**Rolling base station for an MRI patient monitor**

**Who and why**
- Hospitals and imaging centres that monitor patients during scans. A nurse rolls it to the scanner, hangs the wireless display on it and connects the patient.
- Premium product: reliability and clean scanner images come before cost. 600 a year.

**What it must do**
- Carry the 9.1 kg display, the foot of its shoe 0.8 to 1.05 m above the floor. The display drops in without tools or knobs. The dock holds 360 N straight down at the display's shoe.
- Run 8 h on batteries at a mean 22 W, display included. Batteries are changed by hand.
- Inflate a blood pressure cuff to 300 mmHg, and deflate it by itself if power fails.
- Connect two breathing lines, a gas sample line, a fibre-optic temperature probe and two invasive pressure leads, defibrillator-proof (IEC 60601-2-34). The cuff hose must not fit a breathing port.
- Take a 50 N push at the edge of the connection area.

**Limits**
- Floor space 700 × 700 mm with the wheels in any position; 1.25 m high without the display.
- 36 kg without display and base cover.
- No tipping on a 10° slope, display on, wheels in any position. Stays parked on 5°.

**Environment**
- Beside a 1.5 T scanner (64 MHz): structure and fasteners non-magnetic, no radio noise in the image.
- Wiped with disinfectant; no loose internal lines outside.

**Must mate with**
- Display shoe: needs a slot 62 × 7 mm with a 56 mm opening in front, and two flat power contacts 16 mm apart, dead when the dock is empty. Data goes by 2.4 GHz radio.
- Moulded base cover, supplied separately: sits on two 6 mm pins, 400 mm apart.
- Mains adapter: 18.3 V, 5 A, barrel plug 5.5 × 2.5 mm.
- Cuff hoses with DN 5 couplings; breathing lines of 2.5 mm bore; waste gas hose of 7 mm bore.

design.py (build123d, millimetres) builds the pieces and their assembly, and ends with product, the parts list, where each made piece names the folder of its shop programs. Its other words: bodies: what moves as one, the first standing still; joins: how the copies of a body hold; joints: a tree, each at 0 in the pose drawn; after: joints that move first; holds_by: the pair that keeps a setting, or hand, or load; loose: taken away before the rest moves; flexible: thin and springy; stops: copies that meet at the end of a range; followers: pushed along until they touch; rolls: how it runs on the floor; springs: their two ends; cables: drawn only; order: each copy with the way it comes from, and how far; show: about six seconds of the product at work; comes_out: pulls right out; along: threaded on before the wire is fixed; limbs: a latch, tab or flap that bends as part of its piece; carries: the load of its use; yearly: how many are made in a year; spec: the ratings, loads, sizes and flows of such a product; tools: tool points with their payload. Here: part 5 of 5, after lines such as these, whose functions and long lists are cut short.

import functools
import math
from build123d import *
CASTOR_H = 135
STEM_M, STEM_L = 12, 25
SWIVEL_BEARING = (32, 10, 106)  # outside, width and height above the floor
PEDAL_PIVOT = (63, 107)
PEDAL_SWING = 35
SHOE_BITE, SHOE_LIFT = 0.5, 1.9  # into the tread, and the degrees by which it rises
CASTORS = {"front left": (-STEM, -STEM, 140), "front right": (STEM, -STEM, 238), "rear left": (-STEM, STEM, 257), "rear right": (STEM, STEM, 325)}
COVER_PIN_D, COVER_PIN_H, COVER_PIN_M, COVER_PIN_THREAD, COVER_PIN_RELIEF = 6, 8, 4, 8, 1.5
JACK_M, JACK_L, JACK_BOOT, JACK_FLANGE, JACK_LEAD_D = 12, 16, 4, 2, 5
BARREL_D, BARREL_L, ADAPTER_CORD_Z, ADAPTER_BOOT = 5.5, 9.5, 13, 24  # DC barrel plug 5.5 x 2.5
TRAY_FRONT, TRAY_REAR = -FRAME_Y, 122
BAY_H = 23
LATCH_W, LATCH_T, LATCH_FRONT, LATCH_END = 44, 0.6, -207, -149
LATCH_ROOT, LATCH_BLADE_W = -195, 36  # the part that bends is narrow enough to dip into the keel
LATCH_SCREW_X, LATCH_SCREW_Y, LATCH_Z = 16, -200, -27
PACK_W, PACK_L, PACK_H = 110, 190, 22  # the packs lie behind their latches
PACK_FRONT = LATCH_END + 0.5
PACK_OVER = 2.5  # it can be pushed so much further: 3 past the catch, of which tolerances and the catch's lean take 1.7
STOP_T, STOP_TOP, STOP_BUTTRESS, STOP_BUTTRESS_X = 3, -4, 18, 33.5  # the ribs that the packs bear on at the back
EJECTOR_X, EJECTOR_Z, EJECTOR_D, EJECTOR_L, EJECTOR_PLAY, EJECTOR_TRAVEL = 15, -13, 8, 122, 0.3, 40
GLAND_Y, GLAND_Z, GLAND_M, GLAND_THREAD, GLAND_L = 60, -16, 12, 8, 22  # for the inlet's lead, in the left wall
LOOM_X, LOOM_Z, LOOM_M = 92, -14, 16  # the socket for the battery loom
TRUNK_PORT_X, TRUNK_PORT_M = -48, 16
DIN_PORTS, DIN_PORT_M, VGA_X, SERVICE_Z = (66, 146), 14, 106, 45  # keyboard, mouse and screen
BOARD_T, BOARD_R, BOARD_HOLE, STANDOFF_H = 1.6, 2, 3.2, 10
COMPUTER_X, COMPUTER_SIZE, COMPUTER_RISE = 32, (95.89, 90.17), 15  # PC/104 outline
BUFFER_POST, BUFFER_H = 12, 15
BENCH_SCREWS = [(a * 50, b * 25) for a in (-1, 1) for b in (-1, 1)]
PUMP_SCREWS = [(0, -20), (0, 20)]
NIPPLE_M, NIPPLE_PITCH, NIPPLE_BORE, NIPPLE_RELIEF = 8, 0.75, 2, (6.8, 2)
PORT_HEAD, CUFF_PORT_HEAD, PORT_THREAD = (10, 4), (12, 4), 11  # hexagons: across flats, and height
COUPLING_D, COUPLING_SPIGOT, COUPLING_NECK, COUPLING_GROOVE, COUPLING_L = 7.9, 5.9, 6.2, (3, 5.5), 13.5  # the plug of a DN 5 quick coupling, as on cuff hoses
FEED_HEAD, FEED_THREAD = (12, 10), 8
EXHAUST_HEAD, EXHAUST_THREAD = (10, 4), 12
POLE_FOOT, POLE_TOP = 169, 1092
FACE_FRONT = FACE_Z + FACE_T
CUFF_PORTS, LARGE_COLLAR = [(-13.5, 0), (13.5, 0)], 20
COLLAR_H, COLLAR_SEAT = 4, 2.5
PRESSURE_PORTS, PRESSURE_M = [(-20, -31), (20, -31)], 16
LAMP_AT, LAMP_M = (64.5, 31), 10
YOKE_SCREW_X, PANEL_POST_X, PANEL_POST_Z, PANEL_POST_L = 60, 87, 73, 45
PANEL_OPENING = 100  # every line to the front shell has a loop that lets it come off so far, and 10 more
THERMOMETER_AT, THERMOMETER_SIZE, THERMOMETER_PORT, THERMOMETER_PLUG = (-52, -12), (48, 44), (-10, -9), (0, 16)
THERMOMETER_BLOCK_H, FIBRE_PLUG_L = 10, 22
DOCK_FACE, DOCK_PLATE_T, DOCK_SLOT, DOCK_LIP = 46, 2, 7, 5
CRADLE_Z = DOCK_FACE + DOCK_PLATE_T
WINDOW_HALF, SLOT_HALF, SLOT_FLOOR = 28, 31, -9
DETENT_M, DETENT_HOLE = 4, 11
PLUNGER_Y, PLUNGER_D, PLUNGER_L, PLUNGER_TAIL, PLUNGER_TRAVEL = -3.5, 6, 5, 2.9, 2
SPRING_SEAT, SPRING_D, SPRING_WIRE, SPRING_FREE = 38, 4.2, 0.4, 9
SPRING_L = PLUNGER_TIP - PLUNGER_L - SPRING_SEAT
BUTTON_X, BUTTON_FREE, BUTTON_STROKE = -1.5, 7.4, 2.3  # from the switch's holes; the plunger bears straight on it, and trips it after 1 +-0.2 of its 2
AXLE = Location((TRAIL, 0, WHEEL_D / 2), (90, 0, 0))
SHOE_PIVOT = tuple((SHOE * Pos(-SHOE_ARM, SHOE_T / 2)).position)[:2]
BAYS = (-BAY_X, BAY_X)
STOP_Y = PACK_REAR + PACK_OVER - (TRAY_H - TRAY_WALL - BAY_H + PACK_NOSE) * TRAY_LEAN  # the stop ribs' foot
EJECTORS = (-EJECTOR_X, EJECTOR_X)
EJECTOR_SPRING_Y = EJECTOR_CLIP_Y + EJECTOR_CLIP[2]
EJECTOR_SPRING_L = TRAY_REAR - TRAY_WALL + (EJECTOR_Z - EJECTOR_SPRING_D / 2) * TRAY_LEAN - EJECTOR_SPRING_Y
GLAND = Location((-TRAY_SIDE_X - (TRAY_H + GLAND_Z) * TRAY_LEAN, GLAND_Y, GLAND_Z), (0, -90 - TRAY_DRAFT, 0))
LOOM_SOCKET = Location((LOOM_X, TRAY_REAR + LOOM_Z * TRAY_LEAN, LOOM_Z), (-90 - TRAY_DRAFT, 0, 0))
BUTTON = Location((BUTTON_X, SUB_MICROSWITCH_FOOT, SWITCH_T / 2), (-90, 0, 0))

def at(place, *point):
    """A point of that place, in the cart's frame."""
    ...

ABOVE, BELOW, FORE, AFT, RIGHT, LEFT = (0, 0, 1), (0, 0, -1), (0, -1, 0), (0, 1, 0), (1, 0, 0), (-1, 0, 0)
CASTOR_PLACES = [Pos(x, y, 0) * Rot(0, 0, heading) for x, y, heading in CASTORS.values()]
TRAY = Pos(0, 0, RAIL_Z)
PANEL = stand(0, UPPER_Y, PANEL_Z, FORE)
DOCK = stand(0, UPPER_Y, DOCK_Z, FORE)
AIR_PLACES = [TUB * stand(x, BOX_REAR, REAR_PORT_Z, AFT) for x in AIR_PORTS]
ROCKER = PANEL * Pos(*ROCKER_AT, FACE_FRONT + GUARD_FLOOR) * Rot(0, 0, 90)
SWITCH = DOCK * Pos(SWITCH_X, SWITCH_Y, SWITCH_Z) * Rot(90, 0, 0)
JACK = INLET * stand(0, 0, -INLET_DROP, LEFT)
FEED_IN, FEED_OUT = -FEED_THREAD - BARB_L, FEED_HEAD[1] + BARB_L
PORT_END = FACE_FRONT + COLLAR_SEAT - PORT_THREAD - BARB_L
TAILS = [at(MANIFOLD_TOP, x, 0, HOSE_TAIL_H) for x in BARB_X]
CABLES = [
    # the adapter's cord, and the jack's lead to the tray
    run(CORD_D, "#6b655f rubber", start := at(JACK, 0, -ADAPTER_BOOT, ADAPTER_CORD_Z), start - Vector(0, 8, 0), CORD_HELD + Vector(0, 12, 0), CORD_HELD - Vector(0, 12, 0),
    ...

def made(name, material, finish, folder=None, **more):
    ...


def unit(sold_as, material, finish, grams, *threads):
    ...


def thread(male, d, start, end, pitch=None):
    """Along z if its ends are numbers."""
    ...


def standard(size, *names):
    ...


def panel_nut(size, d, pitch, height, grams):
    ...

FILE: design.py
def n(name, *numbers):
    """Copies of a piece: the first so many, or from one number to another."""
    first, last = numbers if len(numbers) == 2 else (1, numbers[0] if numbers else 1)
    return [f"{name}-{k}" for k in range(first, last + 1)]


def put(copies, way=None, travel=25, **more):
    return {"put": copies, **({"from": list(way), "travel": travel} if way else {}), **more}


def group(name, *steps):
    return {"group": name, "steps": list(steps)}


def joined(copies, to, how):
    return [[copy, to, how] for copy in copies]


def fork_parts(k):
    return [f"Brake fork-{k}", f"Swivel bearing-{k}", f"Wheel axle-{k}"]


def wheel_parts(k):
    return [f"Wheel rim-{k}", f"Tyre-{k}", *n("Wheel bearing", 2 * k - 1, 2 * k), *n("Thread guard", 2 * k - 1, 2 * k)]


def across(place):
    """The direction of a castor's axle."""
    return at(place, 0, 1, 0) - place.position


def released(castor):
    """A castor rolls and swivels once its pedal is up."""
    return {"after": {f"{castor} brake": PEDAL_SWING}}


def outward(place):
    return at(place, 0, 0, 1) - place.position


BRASS, TURNED_BRASS, SHEET_AL, MILLED_AL, ACETAL = "brass C260", "brass C360", "aluminium 5052-H32", "aluminium 6061-T6", "acetal (POM)"
WHITE, WHITE_PLASTIC, CASTOR_GREY = "white paint", "white plastic", "#9b9ca6 plastic"
CASTOR = "non-magnetic medical swivel castor 100 x 32, M12 x 25 stem, 80 kg, with total lock"
MOUNT = "rubber buffer mount 15 x 15 M4, stud 10 mm and tapped hole, stainless"
FILTER_UNIT, COMPUTER_UNIT = "filter plate connector, 8 feed-through pins with solder cups, 8 A", "PC/104 single-board computer 5 V 4 W"
PRESSURE_UNIT, LAMP_UNIT = "all-plastic 6-pin panel socket for a blood pressure transducer, M16 x 1, 5 kV to the panel", "panel indicator lamp 10 mm, LED, 5 V DC, green"
ROCKER_UNIT = "rectangular rocker switch 21 x 15, cut-out 19.2 x 13, 1-pole changeover, gold contacts for dry circuits, 30 V 0.1 A"
SWITCH_UNIT = "sealed long-stroke subminiature microswitch 12.8 x 6.5 x 5.8, pin plunger, 2.3 mm stroke, normally open, 2 A DC"
TRAP_UNIT = "gas sampling water trap with Luer port and snap-in panel holder"
SMA = 25.4 / 36
NIPPLE_THREADS = {name: [thread(True, NIPPLE_M, -NIPPLE_RELIEF[1], -length, NIPPLE_PITCH)] for name, length in (("port", PORT_THREAD), ("feed", FEED_THREAD), ("exhaust", EXHAUST_THREAD))}
SIDES = ("left", "right")
LATCH_PRESS = 4.5  # degrees
PACK_TRAVEL = PACK_FRONT + PACK_L - TRAY_FRONT + 5
TO_TRAIL = {f"{name} swivel": (270 if heading > 180 else -90) - heading for name, (_, _, heading) in CASTORS.items()}

product = {
    "name": "Rolling MRI patient monitor base station",
    "yearly": 600,
    "pieces": {
        **made("Frame", "aluminium A356", WHITE),
        **made("Cover pin", "stainless steel 316", "stainless", threads=[thread(True, COVER_PIN_M, -COVER_PIN_RELIEF, -COVER_PIN_THREAD)]),
        **made("Deck", SHEET_AL, "#85858a aluminium"),
        **made("Short strip", SHEET_AL, WHITE),
        **made("Long strip", SHEET_AL, WHITE),
        **made("Inlet bracket", SHEET_AL, WHITE),
        **made("Lead hood", "PA12", WHITE_PLASTIC),
        **made("Loom hood", "PA12", WHITE_PLASTIC),
        **made("Battery tray", "PC-ABS V0", WHITE_PLASTIC, inside="#5d606c paint"),
        **made("Latch leaf", "phosphor bronze", "black paint", flexible=True),
        **made("Latch catch", ACETAL, "grey plastic"),
        **made("Ejector", ACETAL, "black plastic"),
        **made("Ejector spring", "stainless steel 304", "stainless"),
        **made("Tub", BRASS, "brass"),
        **made("Tub wing wall", BRASS, "brass"),
        **made("Lid", BRASS, "brass"),
        **made("Lid wing wall", BRASS, "brass"),
        **made("Tub seam strip", BRASS, "brass"),
        **made("Lid seam strip", BRASS, "brass"),
        **made("Step strip", BRASS, "brass"),
        **made("Lid gasket", "foam", "#b9a878 rubber"),
        **made("Side bracket", BRASS, "brass"),
        **made("Shelf", BRASS, "brass"),
        **made("Shelf rail", BRASS, "brass"),
        **made("Subplate", BRASS, "brass"),
        **made("Filter can", BRASS, "brass"),
        **made("Filter cover", BRASS, "brass"),
        **made("Manifold", MILLED_AL, "aluminium"),
        **made("Air feed-through", TURNED_BRASS, "brass", threads=NIPPLE_THREADS["feed"]),
        **made("Supply board", "FR4", "green plastic"),
        **made("Cuff board", "FR4", "green plastic"),
        **made("Processor board", "FR4", "green plastic"),
        **made("Radio board", "FR4", "green plastic"),
        **made("Pressure board", "FR4", "green plastic"),
        **made("Pole socket", MILLED_AL, "aluminium"),
        **made("Pole", MILLED_AL, WHITE),
        **made("Pole stay", SHEET_AL, WHITE),
        **made("Stay spacer", "stainless steel 316", "stainless"),
        **made("Harness bush", "PA12", "black plastic"),
        **made("Panel bush", "PA12", "black plastic"),
        **made("Front shell", "PC-ABS V0", WHITE_PLASTIC),
        **made("Rear shell", "PC-ABS V0", WHITE_PLASTIC),
        **made("Panel yoke", SHEET_AL, "aluminium"),
        **made("Faceplate", SHEET_AL, WHITE),
        **made("Small collar", ACETAL, WHITE_PLASTIC),
        **made("Large collar", ACETAL, WHITE_PLASTIC),
        **made("Air port", TURNED_BRASS, "brass", threads=NIPPLE_THREADS["port"]),
        **made("Cuff port", TURNED_BRASS, "brass", threads=NIPPLE_THREADS["port"]),
        **made("Rocker guard", ACETAL, WHITE_PLASTIC),
        **made("Exhaust bush", ACETAL, WHITE_PLASTIC),
        **made("Exhaust nipple", TURNED_BRASS, "chrome", threads=NIPPLE_THREADS["exhaust"]),
        **made("Dock body", MILLED_AL, WHITE),
        **made("Dock collar cap", MILLED_AL, WHITE),
        **made("Dock plate", "phosphor bronze", "bronze"),
        **made("Dock cradle", MILLED_AL, WHITE),
        **made("Contact carrier", ACETAL, "black plastic"),
        **made("Dock contact", BRASS, "gold"),
        **made("Dock plunger", ACETAL, "black plastic"),
        **made("Plunger spring", "stainless steel 304", "stainless"),

        "Castor head": unit(CASTOR, "stainless steel 316", CASTOR_GREY, 110, thread(True, STEM_M, CASTOR_H, CASTOR_H + STEM_L)),
        "Swivel bearing": unit(CASTOR, "stainless steel 316", "stainless", 37),
        "Brake fork": unit(CASTOR, "PA6-GF30", CASTOR_GREY, 150),
        "Brake pedal": unit(CASTOR, "PA6-GF30", "#aeb1bb plastic", 35),
        "Brake shoe": unit(CASTOR, "stainless steel 316", "stainless", 10),
        "Wheel axle": unit(CASTOR, "stainless steel 316", "stainless", 16),
        "Wheel rim": unit(CASTOR, "PA6", "#b9bcc2 plastic", 105),
        "Tyre": unit(CASTOR, "TPU", "#6c6a6c rubber", 60),
        "Wheel bearing": unit(CASTOR, "stainless steel 316", "stainless", 12),
        "Thread guard": unit(CASTOR, "PA6", "#4e5062 plastic", 14),
        "Aerial": unit("hinged whip aerial 2.4 GHz 50 ohm, SMA", "TPU", "black plastic", 14, thread(True, 6.35, (0, 0, 0), (-7, 0, 0), SMA)),
        "Aerial clip": unit("P-clip 9 mm, 10 wide, for an M4 screw", "PA6", "black plastic", 1),
        "Cord clip": unit("open snap-in cord clip 7 mm, 10 wide, for an M4 screw", "PA6", "black plastic", 1.1),
        "Finger strip": {**unit("clip-on contact finger strip, 4 fingers at 4.75, for 1.5 mm sheet, gilded", "phosphor bronze", "gold", 0.8), "flexible": True},
        "Tray limiter": (LIMITER := unit("knurled compression limiter with head, for M4, 6 x 3, brass", "brass", "brass", 0.6)),
        "Shell limiter": LIMITER,
        "Aerial plug": unit("SMA cable plug 50 ohm, non-magnetic", "brass", "gold", 1.9, thread(False, 6.35, 0, 6, SMA)),
        "Coax socket": unit("SMA bulkhead socket 50 ohm, non-magnetic", "brass", "gold", 4, thread(True, 6.35, 0, 11, SMA)),
        "Coax nut": {**panel_nut("1/4-36, hexagon 7.9, 1.8 thick", 6.35, SMA, 1.8, 0.4), "finish": "gold"},
        "Coax elbow": unit("SMA right-angle cable plug 50 ohm with boot", "brass", "black plastic", 6, thread(False, 6.35, 0, 5.5, SMA)),
        "Cable tie": unit("cable tie 100 x 2.5", "PA6", "black plastic", 0.2),
        "Pole saddle": unit("saddle washer M6, 16 across, for 38 mm tube", "aluminium", "aluminium", 1.7),
        "Socket saddle": unit("saddle washer M6, 16 across, for 48 mm tube", "aluminium", "aluminium", 1.6),
        "Dock socket": unit("latching 2-way in-line cable socket, 2 mm pitch, 3 A", "PA6", "white plastic", 0.3),
        "Dock plug": unit("latching 2-way in-line cable plug, 2 mm pitch, 3 A", "PA6", "white plastic", 0.3),
        "Dock bush": unit("ribbed push-in grommet for an 11 mm hole", "rubber", "black rubber", 0.3),
        "Wire bush": unit("slit snap-in cable bush for a 16 mm hole in 4 mm plate", "PA6", "black plastic", 1),
        "Battery pack": unit("lithium-ion battery pack 14.8 V 120 Wh of pouch cells, without steel cans or nickel tabs, with protection circuit and thermistor", "PC-ABS V0", "dark grey plastic", 760),
        "Battery connector": unit("3-blade battery connector 8 A, gilded", "PBT-GF30", "black plastic", 10),
        "Charge jack": unit("non-magnetic DC panel socket for a 5.5 x 2.5 plug, M12 x 1, with a moulded lead, 24 V 5 A", "brass", "black plastic", 12, thread(True, JACK_M, 0, -14, 1)),
        "Inlet gland": {"bought": "GLAND M12"},
        "Gland nut": unit("lock nut M12x1.5 for a cable gland, hexagon 15, 3 thick", "PA6", "black plastic", 0.3, thread(False, GLAND_M, 0, 3, 1.5)),
        "Jack nut": panel_nut("M12x1, hexagon 14, 2 thick", 12, 1, 2, 1),
        "Adapter plug": unit("right-angle DC barrel plug 5.5 x 2.5, on the adapter's cord, 5 A", "PVC", "black plastic", 8),
        "Loom socket": unit("keyed round panel socket, 8 pins, M16 x 1, 7 A", "brass", "tin", 22, thread(True, LOOM_M, 0, -14, 1), thread(True, LOOM_M, 2, 12, 1)),
        "Loom plug": unit("keyed round cable plug, 8 pins, M16 x 1, 7 A", "brass", "tin", 30, thread(False, LOOM_M, 3, 12, 1)),
        "Dump valve": unit("piezo air valve 12 V 0.5 W, open at rest, M5", "brass", "#d8c24a plastic", 28, thread(True, 5, 0, -5)),
        "Hose tail": unit("miniature barb fitting M5 for 4 x 2.5 tube, brass", "brass", "brass", 3, thread(True, 5, 0, -5)),
        "Filter plate": unit(FILTER_UNIT, "brass", "tin", 15),
        "Filter header": unit(FILTER_UNIT, "PBT-GF30", "#6f8f82 plastic", 7),
        "Battery plug": unit("latching 8-way right-angle cable plug 4.2 mm pitch, 8 A", "PA6", "black plastic", 10),
        "Filter capacitor": unit("solder-in feed-through capacitor 4.7 nF 100 V 10 A, with a solder cup", "brass", "tin", 0.4),
        "Choke": unit("enamelled air-core choke 0.13 uH 6 A", "copper", "copper", 1.5),
        "Feed-through nut": (AIR_NUT := panel_nut("M8x0.75, hexagon 10, 2 thick", NIPPLE_M, NIPPLE_PITCH, 2, 0.7)),
        "Air port nut": AIR_NUT,
        "Exhaust nut": AIR_NUT,
        "Pole harness socket": unit("filtered round panel socket, 12 pins, M16 x 1, 5 A", "brass", "tin", 24, thread(True, TRUNK_PORT_M, 0, -14, 1), thread(True, TRUNK_PORT_M, 2, 12, 1)),
        "Harness socket nut": (LARGE_NUT := panel_nut("M16x1, hexagon 19, 2.5 thick", 16, 1, 2.5, 2.4)),
        "Pressure socket nut": unit("thin panel nut M16x1, hexagon 19, 2.5 thick, plastic", "PA6-GF30", "grey plastic", 0.4, thread(False, PRESSURE_M, 0, 2.5, 1)),
        "Loom socket nut": LARGE_NUT,
        "Pole harness plug": unit("round cable plug, 12 pins, M16 x 1, 5 A", "brass", "tin", 30, thread(False, TRUNK_PORT_M, 3, 12, 1)),
        "Keyboard socket": unit("filtered 6-pin mini-DIN panel socket for keyboard or mouse, M14 x 1", "brass", "tin", 9, thread(True, DIN_PORT_M, 0, -14, 1)),
        "Keyboard socket nut": panel_nut("M14x1, hexagon 17, 2.5 thick", DIN_PORT_M, 1, 2.5, 2),
        "Screen socket": unit("filtered DE-15 panel socket for a screen, with captive M3 nuts", "brass", "tin", 8, *[thread(False, 3, (x, 0, 0), (x, 0, -5)) for x in (-12.5, 12.5)]),
        "Jack screw": unit("male-female hexagon standoff M3 x 5 + 6, 5.5 across flats, brass", "brass", "tin", 1.2, thread(True, 3, -0.75, -6), thread(False, 3, 5, 1.5)),
        "Mount stud": unit(MOUNT, "stainless steel 316", "stainless", 2.9, thread(True, 4, 0, -10)),
        "Mount rubber": unit(MOUNT, "rubber", "black rubber", 2.4),
        "Mount nut": unit(MOUNT, "stainless steel 316", "stainless", 2.3, thread(False, 4, BUFFER_H, BUFFER_H - 4.8)),
        "Gas bench": unit("infrared gas analyser module with sample pump, 12 V 4 W", "aluminium", "aluminium", 650, *[thread(False, 3, (x, y, 0), (x, y, 6)) for x, y in BENCH_SCREWS]),
        "Cuff pump": unit("shielded piezo air pump 12 V 6 W, 2 l/min, end pressure 0.6 bar", "aluminium", "aluminium", 120, *[thread(False, 3, (x, y, 0), (x, y, 6)) for x, y in PUMP_SCREWS]),
        "Computer post": unit("male-female hexagon standoff M3 x 15 + 6, 5.5 across flats, brass", "brass", "brass", 3.3, thread(True, 3, -0.75, -6), thread(False, 3, COMPUTER_RISE, COMPUTER_RISE - 6)),
        "Computer": unit(COMPUTER_UNIT, "FR4", "#1f5c38 plastic", 90),
        "Computer heat sink": unit(COMPUTER_UNIT, "aluminium", "black paint", 20),
        "Pole cap": unit("ribbed tube end plug for tube dia. 38.1 x 4.8", "LDPE", "grey plastic", 8),
        "Panel post": unit("male-female hexagon standoff M4 x 45 + 8, 7 across flats, brass", "brass", "brass", 16.2, thread(True, 4, -1.05, -8), thread(False, 4, PANEL_POST_L, PANEL_POST_L - 8)),
        "Pressure socket": unit(PRESSURE_UNIT, "PPSU", "#b4b4bc plastic", 2.4, thread(True, PRESSURE_M, 0, -16, 1)),
        "Pressure socket insert": unit(PRESSURE_UNIT, "PBT-GF30", WHITE_PLASTIC, 1.5),
        "Power lamp": unit(LAMP_UNIT, "brass", "#7fa58c paint", 7, thread(True, LAMP_M, 0, -22, 0.75)),
        "Lamp lens": unit(LAMP_UNIT, "PC", "#eef7ee plastic", 0.2),
        "Lamp nut": panel_nut("M10x0.75, hexagon 12, 2 thick", LAMP_M, 0.75, 2, 0.8),
        "Power switch": unit(ROCKER_UNIT, "PA6", "black plastic", 3),
        "Power rocker": unit(ROCKER_UNIT, "PA6", "black plastic", 1),
        "Fibre socket": unit("snap-in fibre-optic socket for a temperature probe", "PBT-GF30", "black plastic", 3),
        "Thermometer": unit("fibre-optic thermometer module, one channel, SMA 905, RS-485, 5 V 0.5 W", "FR4", "#1f5c38 plastic", 25, thread(True, 6.35, (*THERMOMETER_PORT, BOARD_T + THERMOMETER_BLOCK_H), (*THERMOMETER_PORT, BOARD_T + THERMOMETER_BLOCK_H + 7), SMA)),
        "Alarm speaker": unit("cased piezo loudspeaker 40 mm with ears, non-magnetic, 400 Hz to 5 kHz, 24 V peak to peak, 80 dB at 1 m", "ABS", "black plastic", 9),
        "Backup sounder": unit("self-driven piezo sounder 23 mm with ears, non-magnetic, 3 to 12 V 8 mA, 70 dB at 1 m on 4 V", "ABS", "black plastic", 4),
        "Fibre plug": unit("SMA 905 fibre plug, non-magnetic", "brass", "tin", 3, thread(False, 6.35, 0, 6, SMA)),
        "Trap holder": unit(TRAP_UNIT, "ABS", WHITE_PLASTIC, 16),
        "Water trap": unit(TRAP_UNIT, "PC", "clear", 15),
        "Trap cap": unit(TRAP_UNIT, "PP", WHITE_PLASTIC, 3),
        "Dock detent": unit("ball plunger M4 x 9, slot, stainless, 4 to 9 N, self-locking with a nylon patch", "stainless steel 316", "stainless", 0.7, thread(True, DETENT_M, 0, -9)),
        "Contact tag": unit("short solder tag M2, 5.5 mm tail", "brass", "tin", 0.06),
        "Contact sleeve": unit("round spacer M2 x 8, bore 2.2, outside 3.5, tinned brass", "brass", "tin", 0.4),
        "Dock switch": unit(SWITCH_UNIT, "PBT-GF30", "black plastic", 0.45),
        "Dock switch terminals": unit(SWITCH_UNIT, "brass", "silver", 0.03),
        "Dock switch button": unit(SWITCH_UNIT, ACETAL, "white plastic", 0.014),
        "Shell insert": {"bought": "INSERT M4x6"},
        **standard("ISO10642 M5x16", "Deck screw"),
        **standard("ISO7045 M2x10", "Switch screw"),
        **standard("ISO7045 M2x12", "Contact screw"),
        **standard("ISO7045 M2.5x6", "Catch screw"),
        **standard("ISO7045 M3x6", "Lid screw", "Floor board screw", "Shelf board screw", "Computer screw", "Subplate screw"),
        **standard("ISO7045 M3x8", "Manifold screw", "Bracket screw"),
        **standard("ISO7045 M3x10", "Filter screw"),
        **standard("ISO7045 M4x6", "Mount screw", "Shelf screw", "Bonding screw"),
        **standard("ISO7045 M4x10", "Inlet screw", "Cord clip screw", "Shelf top screw", "Hood screw"),
        **standard("ISO7045 M4x12", "Tray screw", "Strip screw"),
        **standard("ISO7045 M4x20", "Shell screw", "Clip screw"),
        **standard("ISO7045 M5x16", "Stay screw"),
        **standard("ISO7045 M5x10", "Box screw"),
        **standard("ISO7045 M4x25", "Stay bolt"),
        **standard("ISO4762 M3x6", "Front lid screw"),  # an L-key reaches them under the flange
        **standard("ISO4762 M3x55", "Cradle screw"),
        **standard("ISO4762 M4x16", "Carrier screw"),
        **standard("ISO4762 M5x14", "Panel pole screw"),
        **standard("ISO4762 M5x20", "Collar screw"),
        **standard("ISO4762 M6x60", "Cross bolt"),
        **standard("ISO4762 M8x25", "Socket screw"),
        **standard("ISO4026 M5x5", "Gallery plug"),
        **standard("TAPPING 2.9x6.5", "Leaf screw"),
        **standard("TAPPING 2.9x9.5", "Connector screw", "Pressure board screw", "Thermometer screw", "Sounder screw"),
        **standard("TAPPING 2.9x16", "Yoke screw"),
        **standard("DIN137 M2", "Contact washer"),
        **standard("ISO10511 M3", "Filter nut"),
        **standard("ISO7089 M4", "Bonding washer"),
        **standard("CLINCH M4", "Bonding nut", "Shelf nut"),
        **standard("ISO7040 M6", "Cross bolt nut"),
        **standard("CLINCH M5", "Box nut"),
        **standard("STANDOFF M3x4", "Tub stop", "Lid stop"),
        **standard("STANDOFF M3x10", "Floor standoff", "Shelf standoff"),
        **standard("STANDOFF M4x12", "Mount standoff", "Rail standoff"),
        **standard("ISO2338 6x16", "Dock dowel"),
        **standard("DIN6799 1.9", "Plunger clip"),
        **standard("DIN6799 6", "Ejector clip"),
    },
    "bodies": {
        "cart": ["Frame-1"],
        **{f"{name} fork": fork_parts(k) for k, name in enumerate(CASTORS, 1)},
        **{f"{name} wheel": wheel_parts(k) for k, name in enumerate(CASTORS, 1)},
        **{f"{name} pedal": [f"Brake pedal-{k}"] for k, name in enumerate(CASTORS, 1)},
        **{f"{name} shoe": [f"Brake shoe-{k}"] for k, name in enumerate(CASTORS, 1)},
        **{f"{hand} pack": [f"Battery pack-{k}"] for k, hand in enumerate(SIDES, 1)},
        **{f"{hand} ejector": [f"Ejector-{k}", f"Ejector clip-{k}"] for k, hand in enumerate(SIDES, 1)},
        "plunger": ["Dock plunger-1", "Plunger clip-1"],
        "switch button": ["Dock switch button-1"],
        "adapter plug": ["Adapter plug-1"],
        "rocker": ["Power rocker-1"],
    },
    "joins": [
        *[[f"{half} wing wall-1", f"{half}-1", "solder"] for half in ("Tub", "Lid")],  # silver-brazed with a torch
        *joined(n("Tub seam strip", 4), "Tub-1", "solder"),
        *joined(n("Lid seam strip", 2) + n("Step strip", 2), "Lid-1", "solder"),
        *joined(n("Filter capacitor", 8) + n("Filter plate") + n("Filter cover"), "Filter can-1", "solder"),
        *joined(n("Choke", 8), "Filter header-1", "solder"),
        *[[f"Choke-{k}", f"Filter capacitor-{k}", "solder"] for k in range(1, 9)],
        *joined(n("Box nut", 4) + n("Floor standoff", 8) + n("Mount standoff", 4) + n("Tub stop", 18) + n("Bonding nut"), "Tub-1", "press"),  # these and the next four lines are clinched into the sheet
        ["Tub stop-19", "Tub wing wall-1", "press"],
        *joined(n("Lid stop", 6), "Lid-1", "press"),
        *joined(n("Shelf standoff", 10), "Shelf-1", "press"),
        *[[f"{name}-{k}", f"Shelf rail-{(k + 1) // 2}", "press"] for name in ("Shelf nut", "Rail standoff") for k in range(1, 5)],
        *joined(n("Shell insert", 4), "Front shell-1", "press"),  # knurled, and melted in
        *joined(n("Tray limiter", 6), "Battery tray-1", "press"),
        *joined(n("Shell limiter", 4), "Rear shell-1", "press"),
        ["Finger strip-1", "Side bracket-1", "clamp"],
        *[[f"Aerial-{k}", f"Aerial clip-{k}", "clamp"] for k in (1, 2)],
        *joined(["Power switch-1", "Fibre socket-1", "Trap holder-1"], "Faceplate-1", "snap"),
        ["Wire bush-1", "Deck-1", "snap"],
        *joined(["Harness bush-1", "Panel bush-1"], "Pole-1", "snap"),
        ["Cable tie-1", "Harness bush-1", "tie"],
        ["Cable tie-2", "Panel bush-1", "tie"],
        *joined(["Dock bush-1", "Pole cap-1"], "Pole-1", "press"),
        ["Dock dowel-1", "Dock body-1", "press"],  # m6 in H7, and shut in by the pole
        ["Battery plug-1", "Filter header-1", "snap"],
        ["Dock plug-1", "Dock socket-1", "snap"],
        *[[f"Ejector clip-{k}", f"Ejector-{k}", "snap"] for k in (1, 2)],
        ["Plunger clip-1", "Dock plunger-1", "snap"],
        # within bought units
        ["Water trap-1", "Trap holder-1", "snap"],
        ["Trap cap-1", "Water trap-1", "press"],
        ["Computer heat sink-1", "Computer-1", "glue"],
        ["Lamp lens-1", "Power lamp-1", "press"],
        *[[f"Pressure socket insert-{k}", f"Pressure socket-{k}", "press"] for k in (1, 2)],
    ],
    "joints": [
        *[{"name": f"{name} swivel", "type": "hinge", "on": "cart", "moves": f"{name} fork", "at": at(place, 0, 0, SWIVEL_BEARING[2] + SWIVEL_BEARING[1] / 2), "axis": ABOVE, **released(name)}
          for name, place in zip(CASTORS, CASTOR_PLACES)],
        *[{"name": f"{name} brake", "type": "hinge", "on": f"{name} fork", "moves": f"{name} pedal", "at": at(place, PEDAL_PIVOT[0], 0, PEDAL_PIVOT[1]), "axis": -across(place), "range": [0, PEDAL_SWING],
           "holds_by": [f"Brake pedal-{k}", f"Brake fork-{k}"]} for k, (name, place) in enumerate(zip(CASTORS, CASTOR_PLACES), 1)],  # down by its cam past centre, up by the castor's own detent
        *[{"name": f"{name} wheel", "type": "hinge", "on": f"{name} fork", "moves": f"{name} wheel", "at": (place * AXLE).position, "axis": across(place), **released(name)}
          for name, place in zip(CASTORS, CASTOR_PLACES)],
        *[{"name": f"{name} brake shoe", "type": "hinge", "on": f"{name} fork", "moves": f"{name} shoe", "at": at(place, SHOE_PIVOT[0], 0, SHOE_PIVOT[1]), "axis": -across(place), "range": [0, SHOE_LIFT]}
          for name, place in zip(CASTORS, CASTOR_PLACES)],
        *[{"name": f"{hand} battery", "type": "slide", "on": "cart", "moves": f"{hand} pack", "at": at(TRAY, x, PACK_FRONT, -BAY_H), "axis": FORE, "range": [-PACK_OVER, PACK_TRAVEL], "comes_out": True,
           "after": {f"{hand} latch": LATCH_PRESS}} for hand, x in zip(SIDES, BAYS)],
        *[{"name": f"{hand} eject", "type": "slide", "on": "cart", "moves": f"{hand} ejector", "at": at(TRAY, x, STOP_Y + STOP_T / 2, EJECTOR_Z), "axis": FORE, "range": [-PACK_OVER, EJECTOR_TRAVEL]} for hand, x in zip(SIDES, EJECTORS)],
        {"name": "dock plunger", "type": "slide", "on": "cart", "moves": "plunger", "at": at(DOCK, 0, PLUNGER_Y, CRADLE_Z - 2), "axis": AFT, "range": [0, PLUNGER_TRAVEL]},
        {"name": "dock switch", "type": "slide", "on": "cart", "moves": "switch button", "at": at(SWITCH * BUTTON, 0, 0, 1), "axis": AFT, "range": [0, BUTTON_STROKE]},
        {"name": "unplug", "type": "slide", "on": "cart", "moves": "adapter plug", "at": JACK.position, "axis": LEFT, "range": [0, 2 * BARREL_L], "loose": True},
        {"name": "power", "type": "hinge", "on": "cart", "moves": "rocker", "at": at(ROCKER, 0, 0, 1), "axis": LEFT, "range": [0, 20], "holds_by": ["Power rocker-1", "Power switch-1"]},
    ],

    "limbs": [{"name": f"{hand} latch", "of": f"Latch leaf-{k}", "box": [[-LATCH_W, LATCH_ROOT, -1], [LATCH_W, LATCH_END + 1, 2]], "at": at(TRAY, BAYS[k - 1], LATCH_ROOT, LATCH_Z + LATCH_T / 2), "axis": LEFT, "range": [0, LATCH_PRESS],
               "with": [f"Latch catch-{k}", *n("Catch screw", 2 * k - 1, 2 * k)]} for k, hand in enumerate(SIDES, 1)],
    "stops": [
        *[{"joint": f"{name} brake", "at": angle, "between": [f"Brake pedal-{k}", f"Brake fork-{k}"]} for k, name in enumerate(CASTORS, 1) for angle in (0, PEDAL_SWING)],
        *[{"joint": f"{hand} battery", "at": -PACK_OVER, "between": [f"Battery pack-{k}", "Battery tray-1"]} for k, hand in enumerate(SIDES, 1)],
        *[{"joint": f"{hand} eject", "at": EJECTOR_TRAVEL, "between": [f"Ejector clip-{k}", "Battery tray-1"]} for k, hand in enumerate(SIDES, 1)],
        {"joint": "dock plunger", "at": 0, "between": ["Plunger clip-1", "Contact carrier-1"]},
        {"joint": "dock plunger", "at": PLUNGER_TRAVEL, "between": ["Dock plunger-1", "Contact carrier-1"]},
    ],
    "followers": [
        {"joint": "dock switch", "between": ["Dock switch button-1", "Dock plunger-1"], "toward": -1},
        *[{"joint": f"{name} brake shoe", "between": [f"Brake shoe-{k}", f"Brake pedal-{k}"], "toward": 1} for k, name in enumerate(CASTORS, 1)],
        *[{"joint": f"{hand} eject", "between": [f"Ejector-{k}", f"Battery pack-{k}"], "toward": 1} for k, hand in enumerate(SIDES, 1)],
    ],
    "springs": [
        {"copy": "Plunger spring-1", "from": ["cart", at(DOCK, 0, PLUNGER_Y, SPRING_SEAT)], "to": ["plunger", at(DOCK, 0, PLUNGER_Y, SPRING_SEAT + SPRING_L)]},
        *[{"copy": f"Ejector spring-{k}", "from": [f"{hand} ejector", at(TRAY, x, EJECTOR_SPRING_Y, EJECTOR_Z)], "to": ["cart", at(TRAY, x, EJECTOR_SPRING_Y + EJECTOR_SPRING_L, EJECTOR_Z)]}
          for k, (hand, x) in enumerate(zip(SIDES, EJECTORS), 1)],
    ],
    "rolls": {"along": FORE, "wheels": [[f"{name} wheel", f"Tyre-{k}"] for k, name in enumerate(CASTORS, 1)]},
    "cables": CABLES,
    # Screws into metal have a dry nylon patch. Liquid thread locker is used on the castor stems and cover pins only: it cracks PC-ABS, and never comes near the tray or the shells.
    # The dock's contact screws go in bare, on their wave washers; the manifold's plugs, tails and valves with thread sealant. The panel's pole screws, at 3 N m, clamp each yoke with 3 kN.
    # The castors are tightened with a strap wrench on their rings. The cross bolts, at 5 N m, draw the pole against the front of its socket's bore with 4 kN each.
    # The battery loom is laid in the frame's wire way before the deck goes on, and is plugged in at both ends later. The harness is drawn through the pole before the bolts and bushes go in.
    # The jack's lead is drawn through its bracket, its nut and the gland, and soldered to the loom's socket, before the tray goes up.
    "order": [
        put(n("Frame")),
        put([copy for k in range(1, 5) for copy in (f"Castor head-{k}", *fork_parts(k), *wheel_parts(k))] + n("Brake pedal", 4) + n("Brake shoe", 4), BELOW, 60),
        put(n("Cover pin", 2), ABOVE), put(n("Deck"), ABOVE), put(n("Deck screw", 8), ABOVE), put(n("Wire bush"), ABOVE),
        put(n("Short strip") + n("Long strip"), ABOVE), put(n("Strip screw", 4), ABOVE),
        *[group(f"aerial {k}", put(n("Aerial clip", k, k)), put(n("Aerial", k, k), RIGHT, 40), put(n("Aerial plug", k, k), LEFT)) for k in (1, 2)],
        put(["@aerial 1"], ABOVE), put(["@aerial 2"], ABOVE), put(n("Clip screw", 2), ABOVE),
        put(n("Pole socket"), ABOVE, 40), put(n("Socket screw", 4), ABOVE, 80), put(n("Pole"), ABOVE, 100),
        put(n("Pole saddle", 2), AFT), put(n("Cross bolt", 2), AFT, 70), put(n("Socket saddle", 2), FORE), put(n("Cross bolt nut", 2), FORE),
        put(n("Harness bush"), LEFT), put(n("Panel bush") + n("Dock bush"), FORE), put(n("Cable tie", 2), in_place="tied"),
        put(n("Pole stay"), ABOVE), put(n("Stay screw", 2), ABOVE), put(n("Stay spacer"), FORE), put(n("Stay bolt"), LEFT, 35),

        group("manifold", put(n("Manifold")), put(n("Gallery plug"), LEFT), put(n("Gallery plug", 2, 2), RIGHT), put(n("Hose tail", 3), ABOVE), put(n("Dump valve", 2), ABOVE)),
        group("filter", put(n("Filter plate") + n("Filter header")), put(n("Filter can"), AFT), put(n("Filter capacitor", 8), AFT),
              put(n("Choke", 8), ABOVE), put(n("Filter cover"), ABOVE)),  # soldered in plain view on the bench; it goes into the tub, and comes out, as one unit
        *[group(f"{hand} rail", put(n("Shelf rail", k, k)), put(n("Rail standoff", 2 * k - 1, 2 * k), BELOW), put(n("Shelf nut", 2 * k - 1, 2 * k), way)) for k, (hand, way) in enumerate(zip(SIDES, (RIGHT, LEFT)), 1)],
        group("subplate", put(n("Subplate")), put(n("Gas bench") + n("Cuff pump"), ABOVE), put(n("Subplate screw", 6), BELOW)),
        group("shelf", put(n("Shelf")), put(n("Shelf standoff", 10), BELOW, 40),
              put(n("Radio board") + n("Processor board"), ABOVE), put(n("Shelf board screw", 6) + n("Computer post", 4), ABOVE),
              put(n("Computer") + n("Computer heat sink"), ABOVE), put(n("Computer screw", 4), ABOVE)),
        group("lid", put(n("Lid")), put(n("Lid wing wall") + n("Lid seam strip", 2) + n("Step strip", 2), BELOW, 65), put(n("Lid stop", 6), ABOVE)),
        group("box", put(n("Tub")), put(n("Tub wing wall") + n("Tub seam strip", 4), ABOVE, 80), put(n("Box nut", 4), ABOVE, 80), put(n("Floor standoff", 8) + n("Mount standoff", 4) + n("Tub stop", 19), BELOW),
              put(n("Coax socket", 2), RIGHT), put(n("Coax nut", 2), LEFT), put(n("Air feed-through", 4) + n("Pole harness socket") + n("Keyboard socket", 2), AFT),
              put(n("Feed-through nut", 4) + n("Harness socket nut") + n("Keyboard socket nut", 2) + n("Screen socket"), FORE), put(n("Jack screw", 2), AFT),
              put(n("Bonding nut"), AFT), put(n("Bonding washer"), FORE), put(n("Bonding screw"), FORE),
              put(["@filter"], FORE, 60), put(n("Filter screw", 4), FORE), put(n("Filter nut", 4), AFT),
              put(["@manifold"], ABOVE, 70), put(n("Manifold screw", 2), FORE),
              put(n("Supply board") + n("Cuff board"), ABOVE, 80), put(n("Floor board screw", 8), ABOVE, 80),
              put(n("Mount stud", 4) + n("Mount rubber", 4) + n("Mount nut", 4), ABOVE, 80), put(["@subplate"], ABOVE, 70), put(n("Mount screw", 4), ABOVE, 60),
              put(["@left rail"], ABOVE, 40), put(n("Shelf screw", 2), LEFT), put(["@right rail"], ABOVE, 40), put(n("Shelf screw", 3, 4), RIGHT), put(["@shelf"], ABOVE), put(n("Shelf top screw", 4), ABOVE),
              put(n("Lid gasket"), ABOVE, 70), put(["@lid"], ABOVE, 70), put(n("Lid screw", 11), ABOVE, 70), put(n("Front lid screw", 6), BELOW, 15), put(n("Side bracket", 2), ABOVE, 70), put(n("Bracket screw", 8), ABOVE, 70)),
        put(["@box"], path=[[0, 0, 104], [0, -380, 0]]), put(n("Box screw", 4), BELOW),
        put(n("Coax elbow", 2), LEFT), put(n("Pole harness plug"), AFT, 15), put(n("Battery plug") + n("Finger strip"), FORE),

        group("panel rear", put(n("Rear shell")), put(n("Shell limiter", 4), AFT), put(n("Panel yoke", 2) + n("Alarm speaker") + n("Backup sounder") + n("Pressure board") + n("Thermometer"), FORE, 40),
              put(n("Yoke screw", 4) + n("Sounder screw", 4) + n("Pressure board screw", 4) + n("Thermometer screw", 4) + n("Fibre plug"), FORE, 40)),
        group("exhaust", put(n("Exhaust bush")), put(n("Exhaust nipple"), BELOW), put(n("Exhaust nut"), ABOVE)),
        group("panel front", put(n("Front shell")), put(n("Shell insert", 4), AFT, 80), put(n("Faceplate"), FORE), put(n("Small collar", 2) + n("Large collar", 2) + n("Rocker guard"), FORE),
              put(n("Air port", 2) + n("Cuff port", 2) + n("Pressure socket", 2) + n("Pressure socket insert", 2) + n("Power lamp") + n("Lamp lens"), FORE, 30),
              put(n("Air port nut", 4) + n("Pressure socket nut", 2) + n("Lamp nut"), AFT, 90),
              put(n("Power switch") + n("Power rocker") + n("Fibre socket") + n("Trap holder") + n("Water trap") + n("Trap cap"), FORE, 30), put(n("Panel post", 4), AFT, 90), put(n("Panel post", 5, 8), AFT, 50)),
        put(["@panel rear"], AFT, 40), put(n("Panel pole screw", 2), AFT), put(["@exhaust"], FORE),
        put(["@panel front"], FORE, PANEL_OPENING), put(n("Shell screw", 4), AFT, 40),  # it is piped up and plugged in while it stands off, and the loops fold into it as it closes

        group("contacts", put(n("Contact carrier")), put(n("Dock contact", 2) + n("Plunger spring"), FORE), put(n("Dock plunger"), FORE), put(n("Plunger clip"), path=[[-2.5, 0, 0], [0, 20, 0]]),
              put(n("Contact sleeve", 2), AFT), put(n("Contact tag", 2), AFT), put(n("Contact washer", 2), AFT), put(n("Contact screw", 2), AFT),
              put(n("Dock switch") + n("Dock switch terminals") + n("Dock switch button"), BELOW), put(n("Switch screw", 2), BELOW)),
        group("dock", put(n("Dock body")), put(n("Dock dowel"), AFT, 35), put(["@contacts"], FORE, 35), put(n("Carrier screw", 2), BELOW), put(n("Dock detent", 2), FORE),
              put(n("Dock plate"), FORE), put(n("Dock cradle"), FORE), put(n("Cradle screw", 4), AFT, 60)),
        put(n("Dock socket"), FORE, 30), put(n("Dock plug"), FORE, 30), put(["@dock"], FORE, 40), put(n("Dock collar cap"), AFT), put(n("Collar screw", 4), AFT, 40), put(n("Pole cap"), ABOVE),

        group("left latch", put(n("Latch catch")), put(n("Latch leaf"), BELOW), put(n("Catch screw", 2), BELOW)),
        group("right latch", put(n("Latch catch", 2, 2)), put(n("Latch leaf", 2, 2), BELOW), put(n("Catch screw", 3, 4), BELOW)),
        group("inlet", put(n("Inlet bracket")), put(n("Charge jack"), LEFT), put(n("Jack nut"), RIGHT)),
        group("tray", put(n("Battery tray")), put(n("Tray limiter", 6), BELOW, 40), put(n("Loom socket"), outward(LOOM_SOCKET)), put(n("Loom socket nut"), -outward(LOOM_SOCKET), 16),
              put(n("Inlet gland"), outward(GLAND)), put(n("Gland nut"), -outward(GLAND), 10),
              put(n("Ejector spring", 2), ABOVE), put(n("Ejector", 2), AFT, 90), put(n("Ejector clip", 2), ABOVE),
              put(n("Battery connector", 2), ABOVE, 40), put(n("Connector screw", 4), ABOVE, 40),
              put(["@left latch"], ABOVE, 40), put(["@right latch"], ABOVE, 40), put(n("Leaf screw", 4), ABOVE, 40)),
        put(["@tray"], BELOW, 60), put(n("Tray screw", 6), BELOW, 40), put(["@inlet"], BELOW), put(n("Cord clip"), BELOW), put(n("Inlet screw", 2) + n("Cord clip screw"), BELOW, 40),
        put(n("Battery pack", 2), FORE, PACK_TRAVEL, aside={copy: [0, 0, -2.5] for copy in n("Latch catch", 2) + n("Catch screw", 4)}),  # each pack bends its latch down as it rides over the ramp
        put(n("Loom plug"), outward(LOOM_SOCKET), 15), put(n("Lead hood") + n("Loom hood"), BELOW, 60), put(n("Hood screw", 4), BELOW, 40), put(n("Adapter plug"), LEFT),
    ],
    "show": [
        {"move": {f"{name} brake": PEDAL_SWING for name in CASTORS}, "seconds": 0.6},
        {"move": TO_TRAIL, "seconds": 1.2},
        {"move": {"roll": -400}, "seconds": 1.8},
        {"move": {**{f"{name} brake": 0 for name in CASTORS}, "left latch": LATCH_PRESS}, "seconds": 0.5},
        {"move": {"left battery": 160}, "seconds": 0.8},
        {"move": {"left battery": -PACK_OVER}, "seconds": 0.8},
        {"move": {"left latch": 0}, "seconds": 0.2},
        {"move": {"left battery": 0, "power": 20, "dock plunger": PLUNGER_TRAVEL}, "seconds": 0.5},
        {"light": True, "seconds": 0.5},
    ],
    "tools": [{"on": "Dock cradle-1", "at": at(DOCK, 0, SLOT_FLOOR, CRADLE_Z + DOCK_SLOT / 2), "payload_kg": 9.1}],
    "carries": [{"on": ["Dock cradle-1"], "newtons": 360}],
    "spec": {
        "grams": 32000,
        "size": [None, None, POLE_TOP + 5],
        "volts": 18.3, "watts": 22, "run_hours": 8,  # the mean draw with the display; charging adds 29 W
        "flows": [  # the cuff's air at 300 mmHg; tubes join these passages
            {"of": "air", "bar": 0.4, "bore": NIPPLE_BORE, "in": TAILS[1] - Vector(0, 0, 1), "out": TAILS[0] - Vector(0, 0, 1)},
            {"of": "air", "bar": 0.4, "bore": NIPPLE_BORE, "in": at(AIR_PLACES[0], 0, 0, FEED_IN + 1), "out": at(AIR_PLACES[0], 0, 0, FEED_OUT - 1)},
            {"of": "air", "bar": 0.4, "bore": NIPPLE_BORE, "in": at(PANEL, *CUFF_PORTS[0], PORT_END + 1), "out": at(PANEL, *CUFF_PORTS[0], FACE_FRONT + COLLAR_SEAT + CUFF_PORT_HEAD[1] + COUPLING_L - 1)},
        ],
    },
}
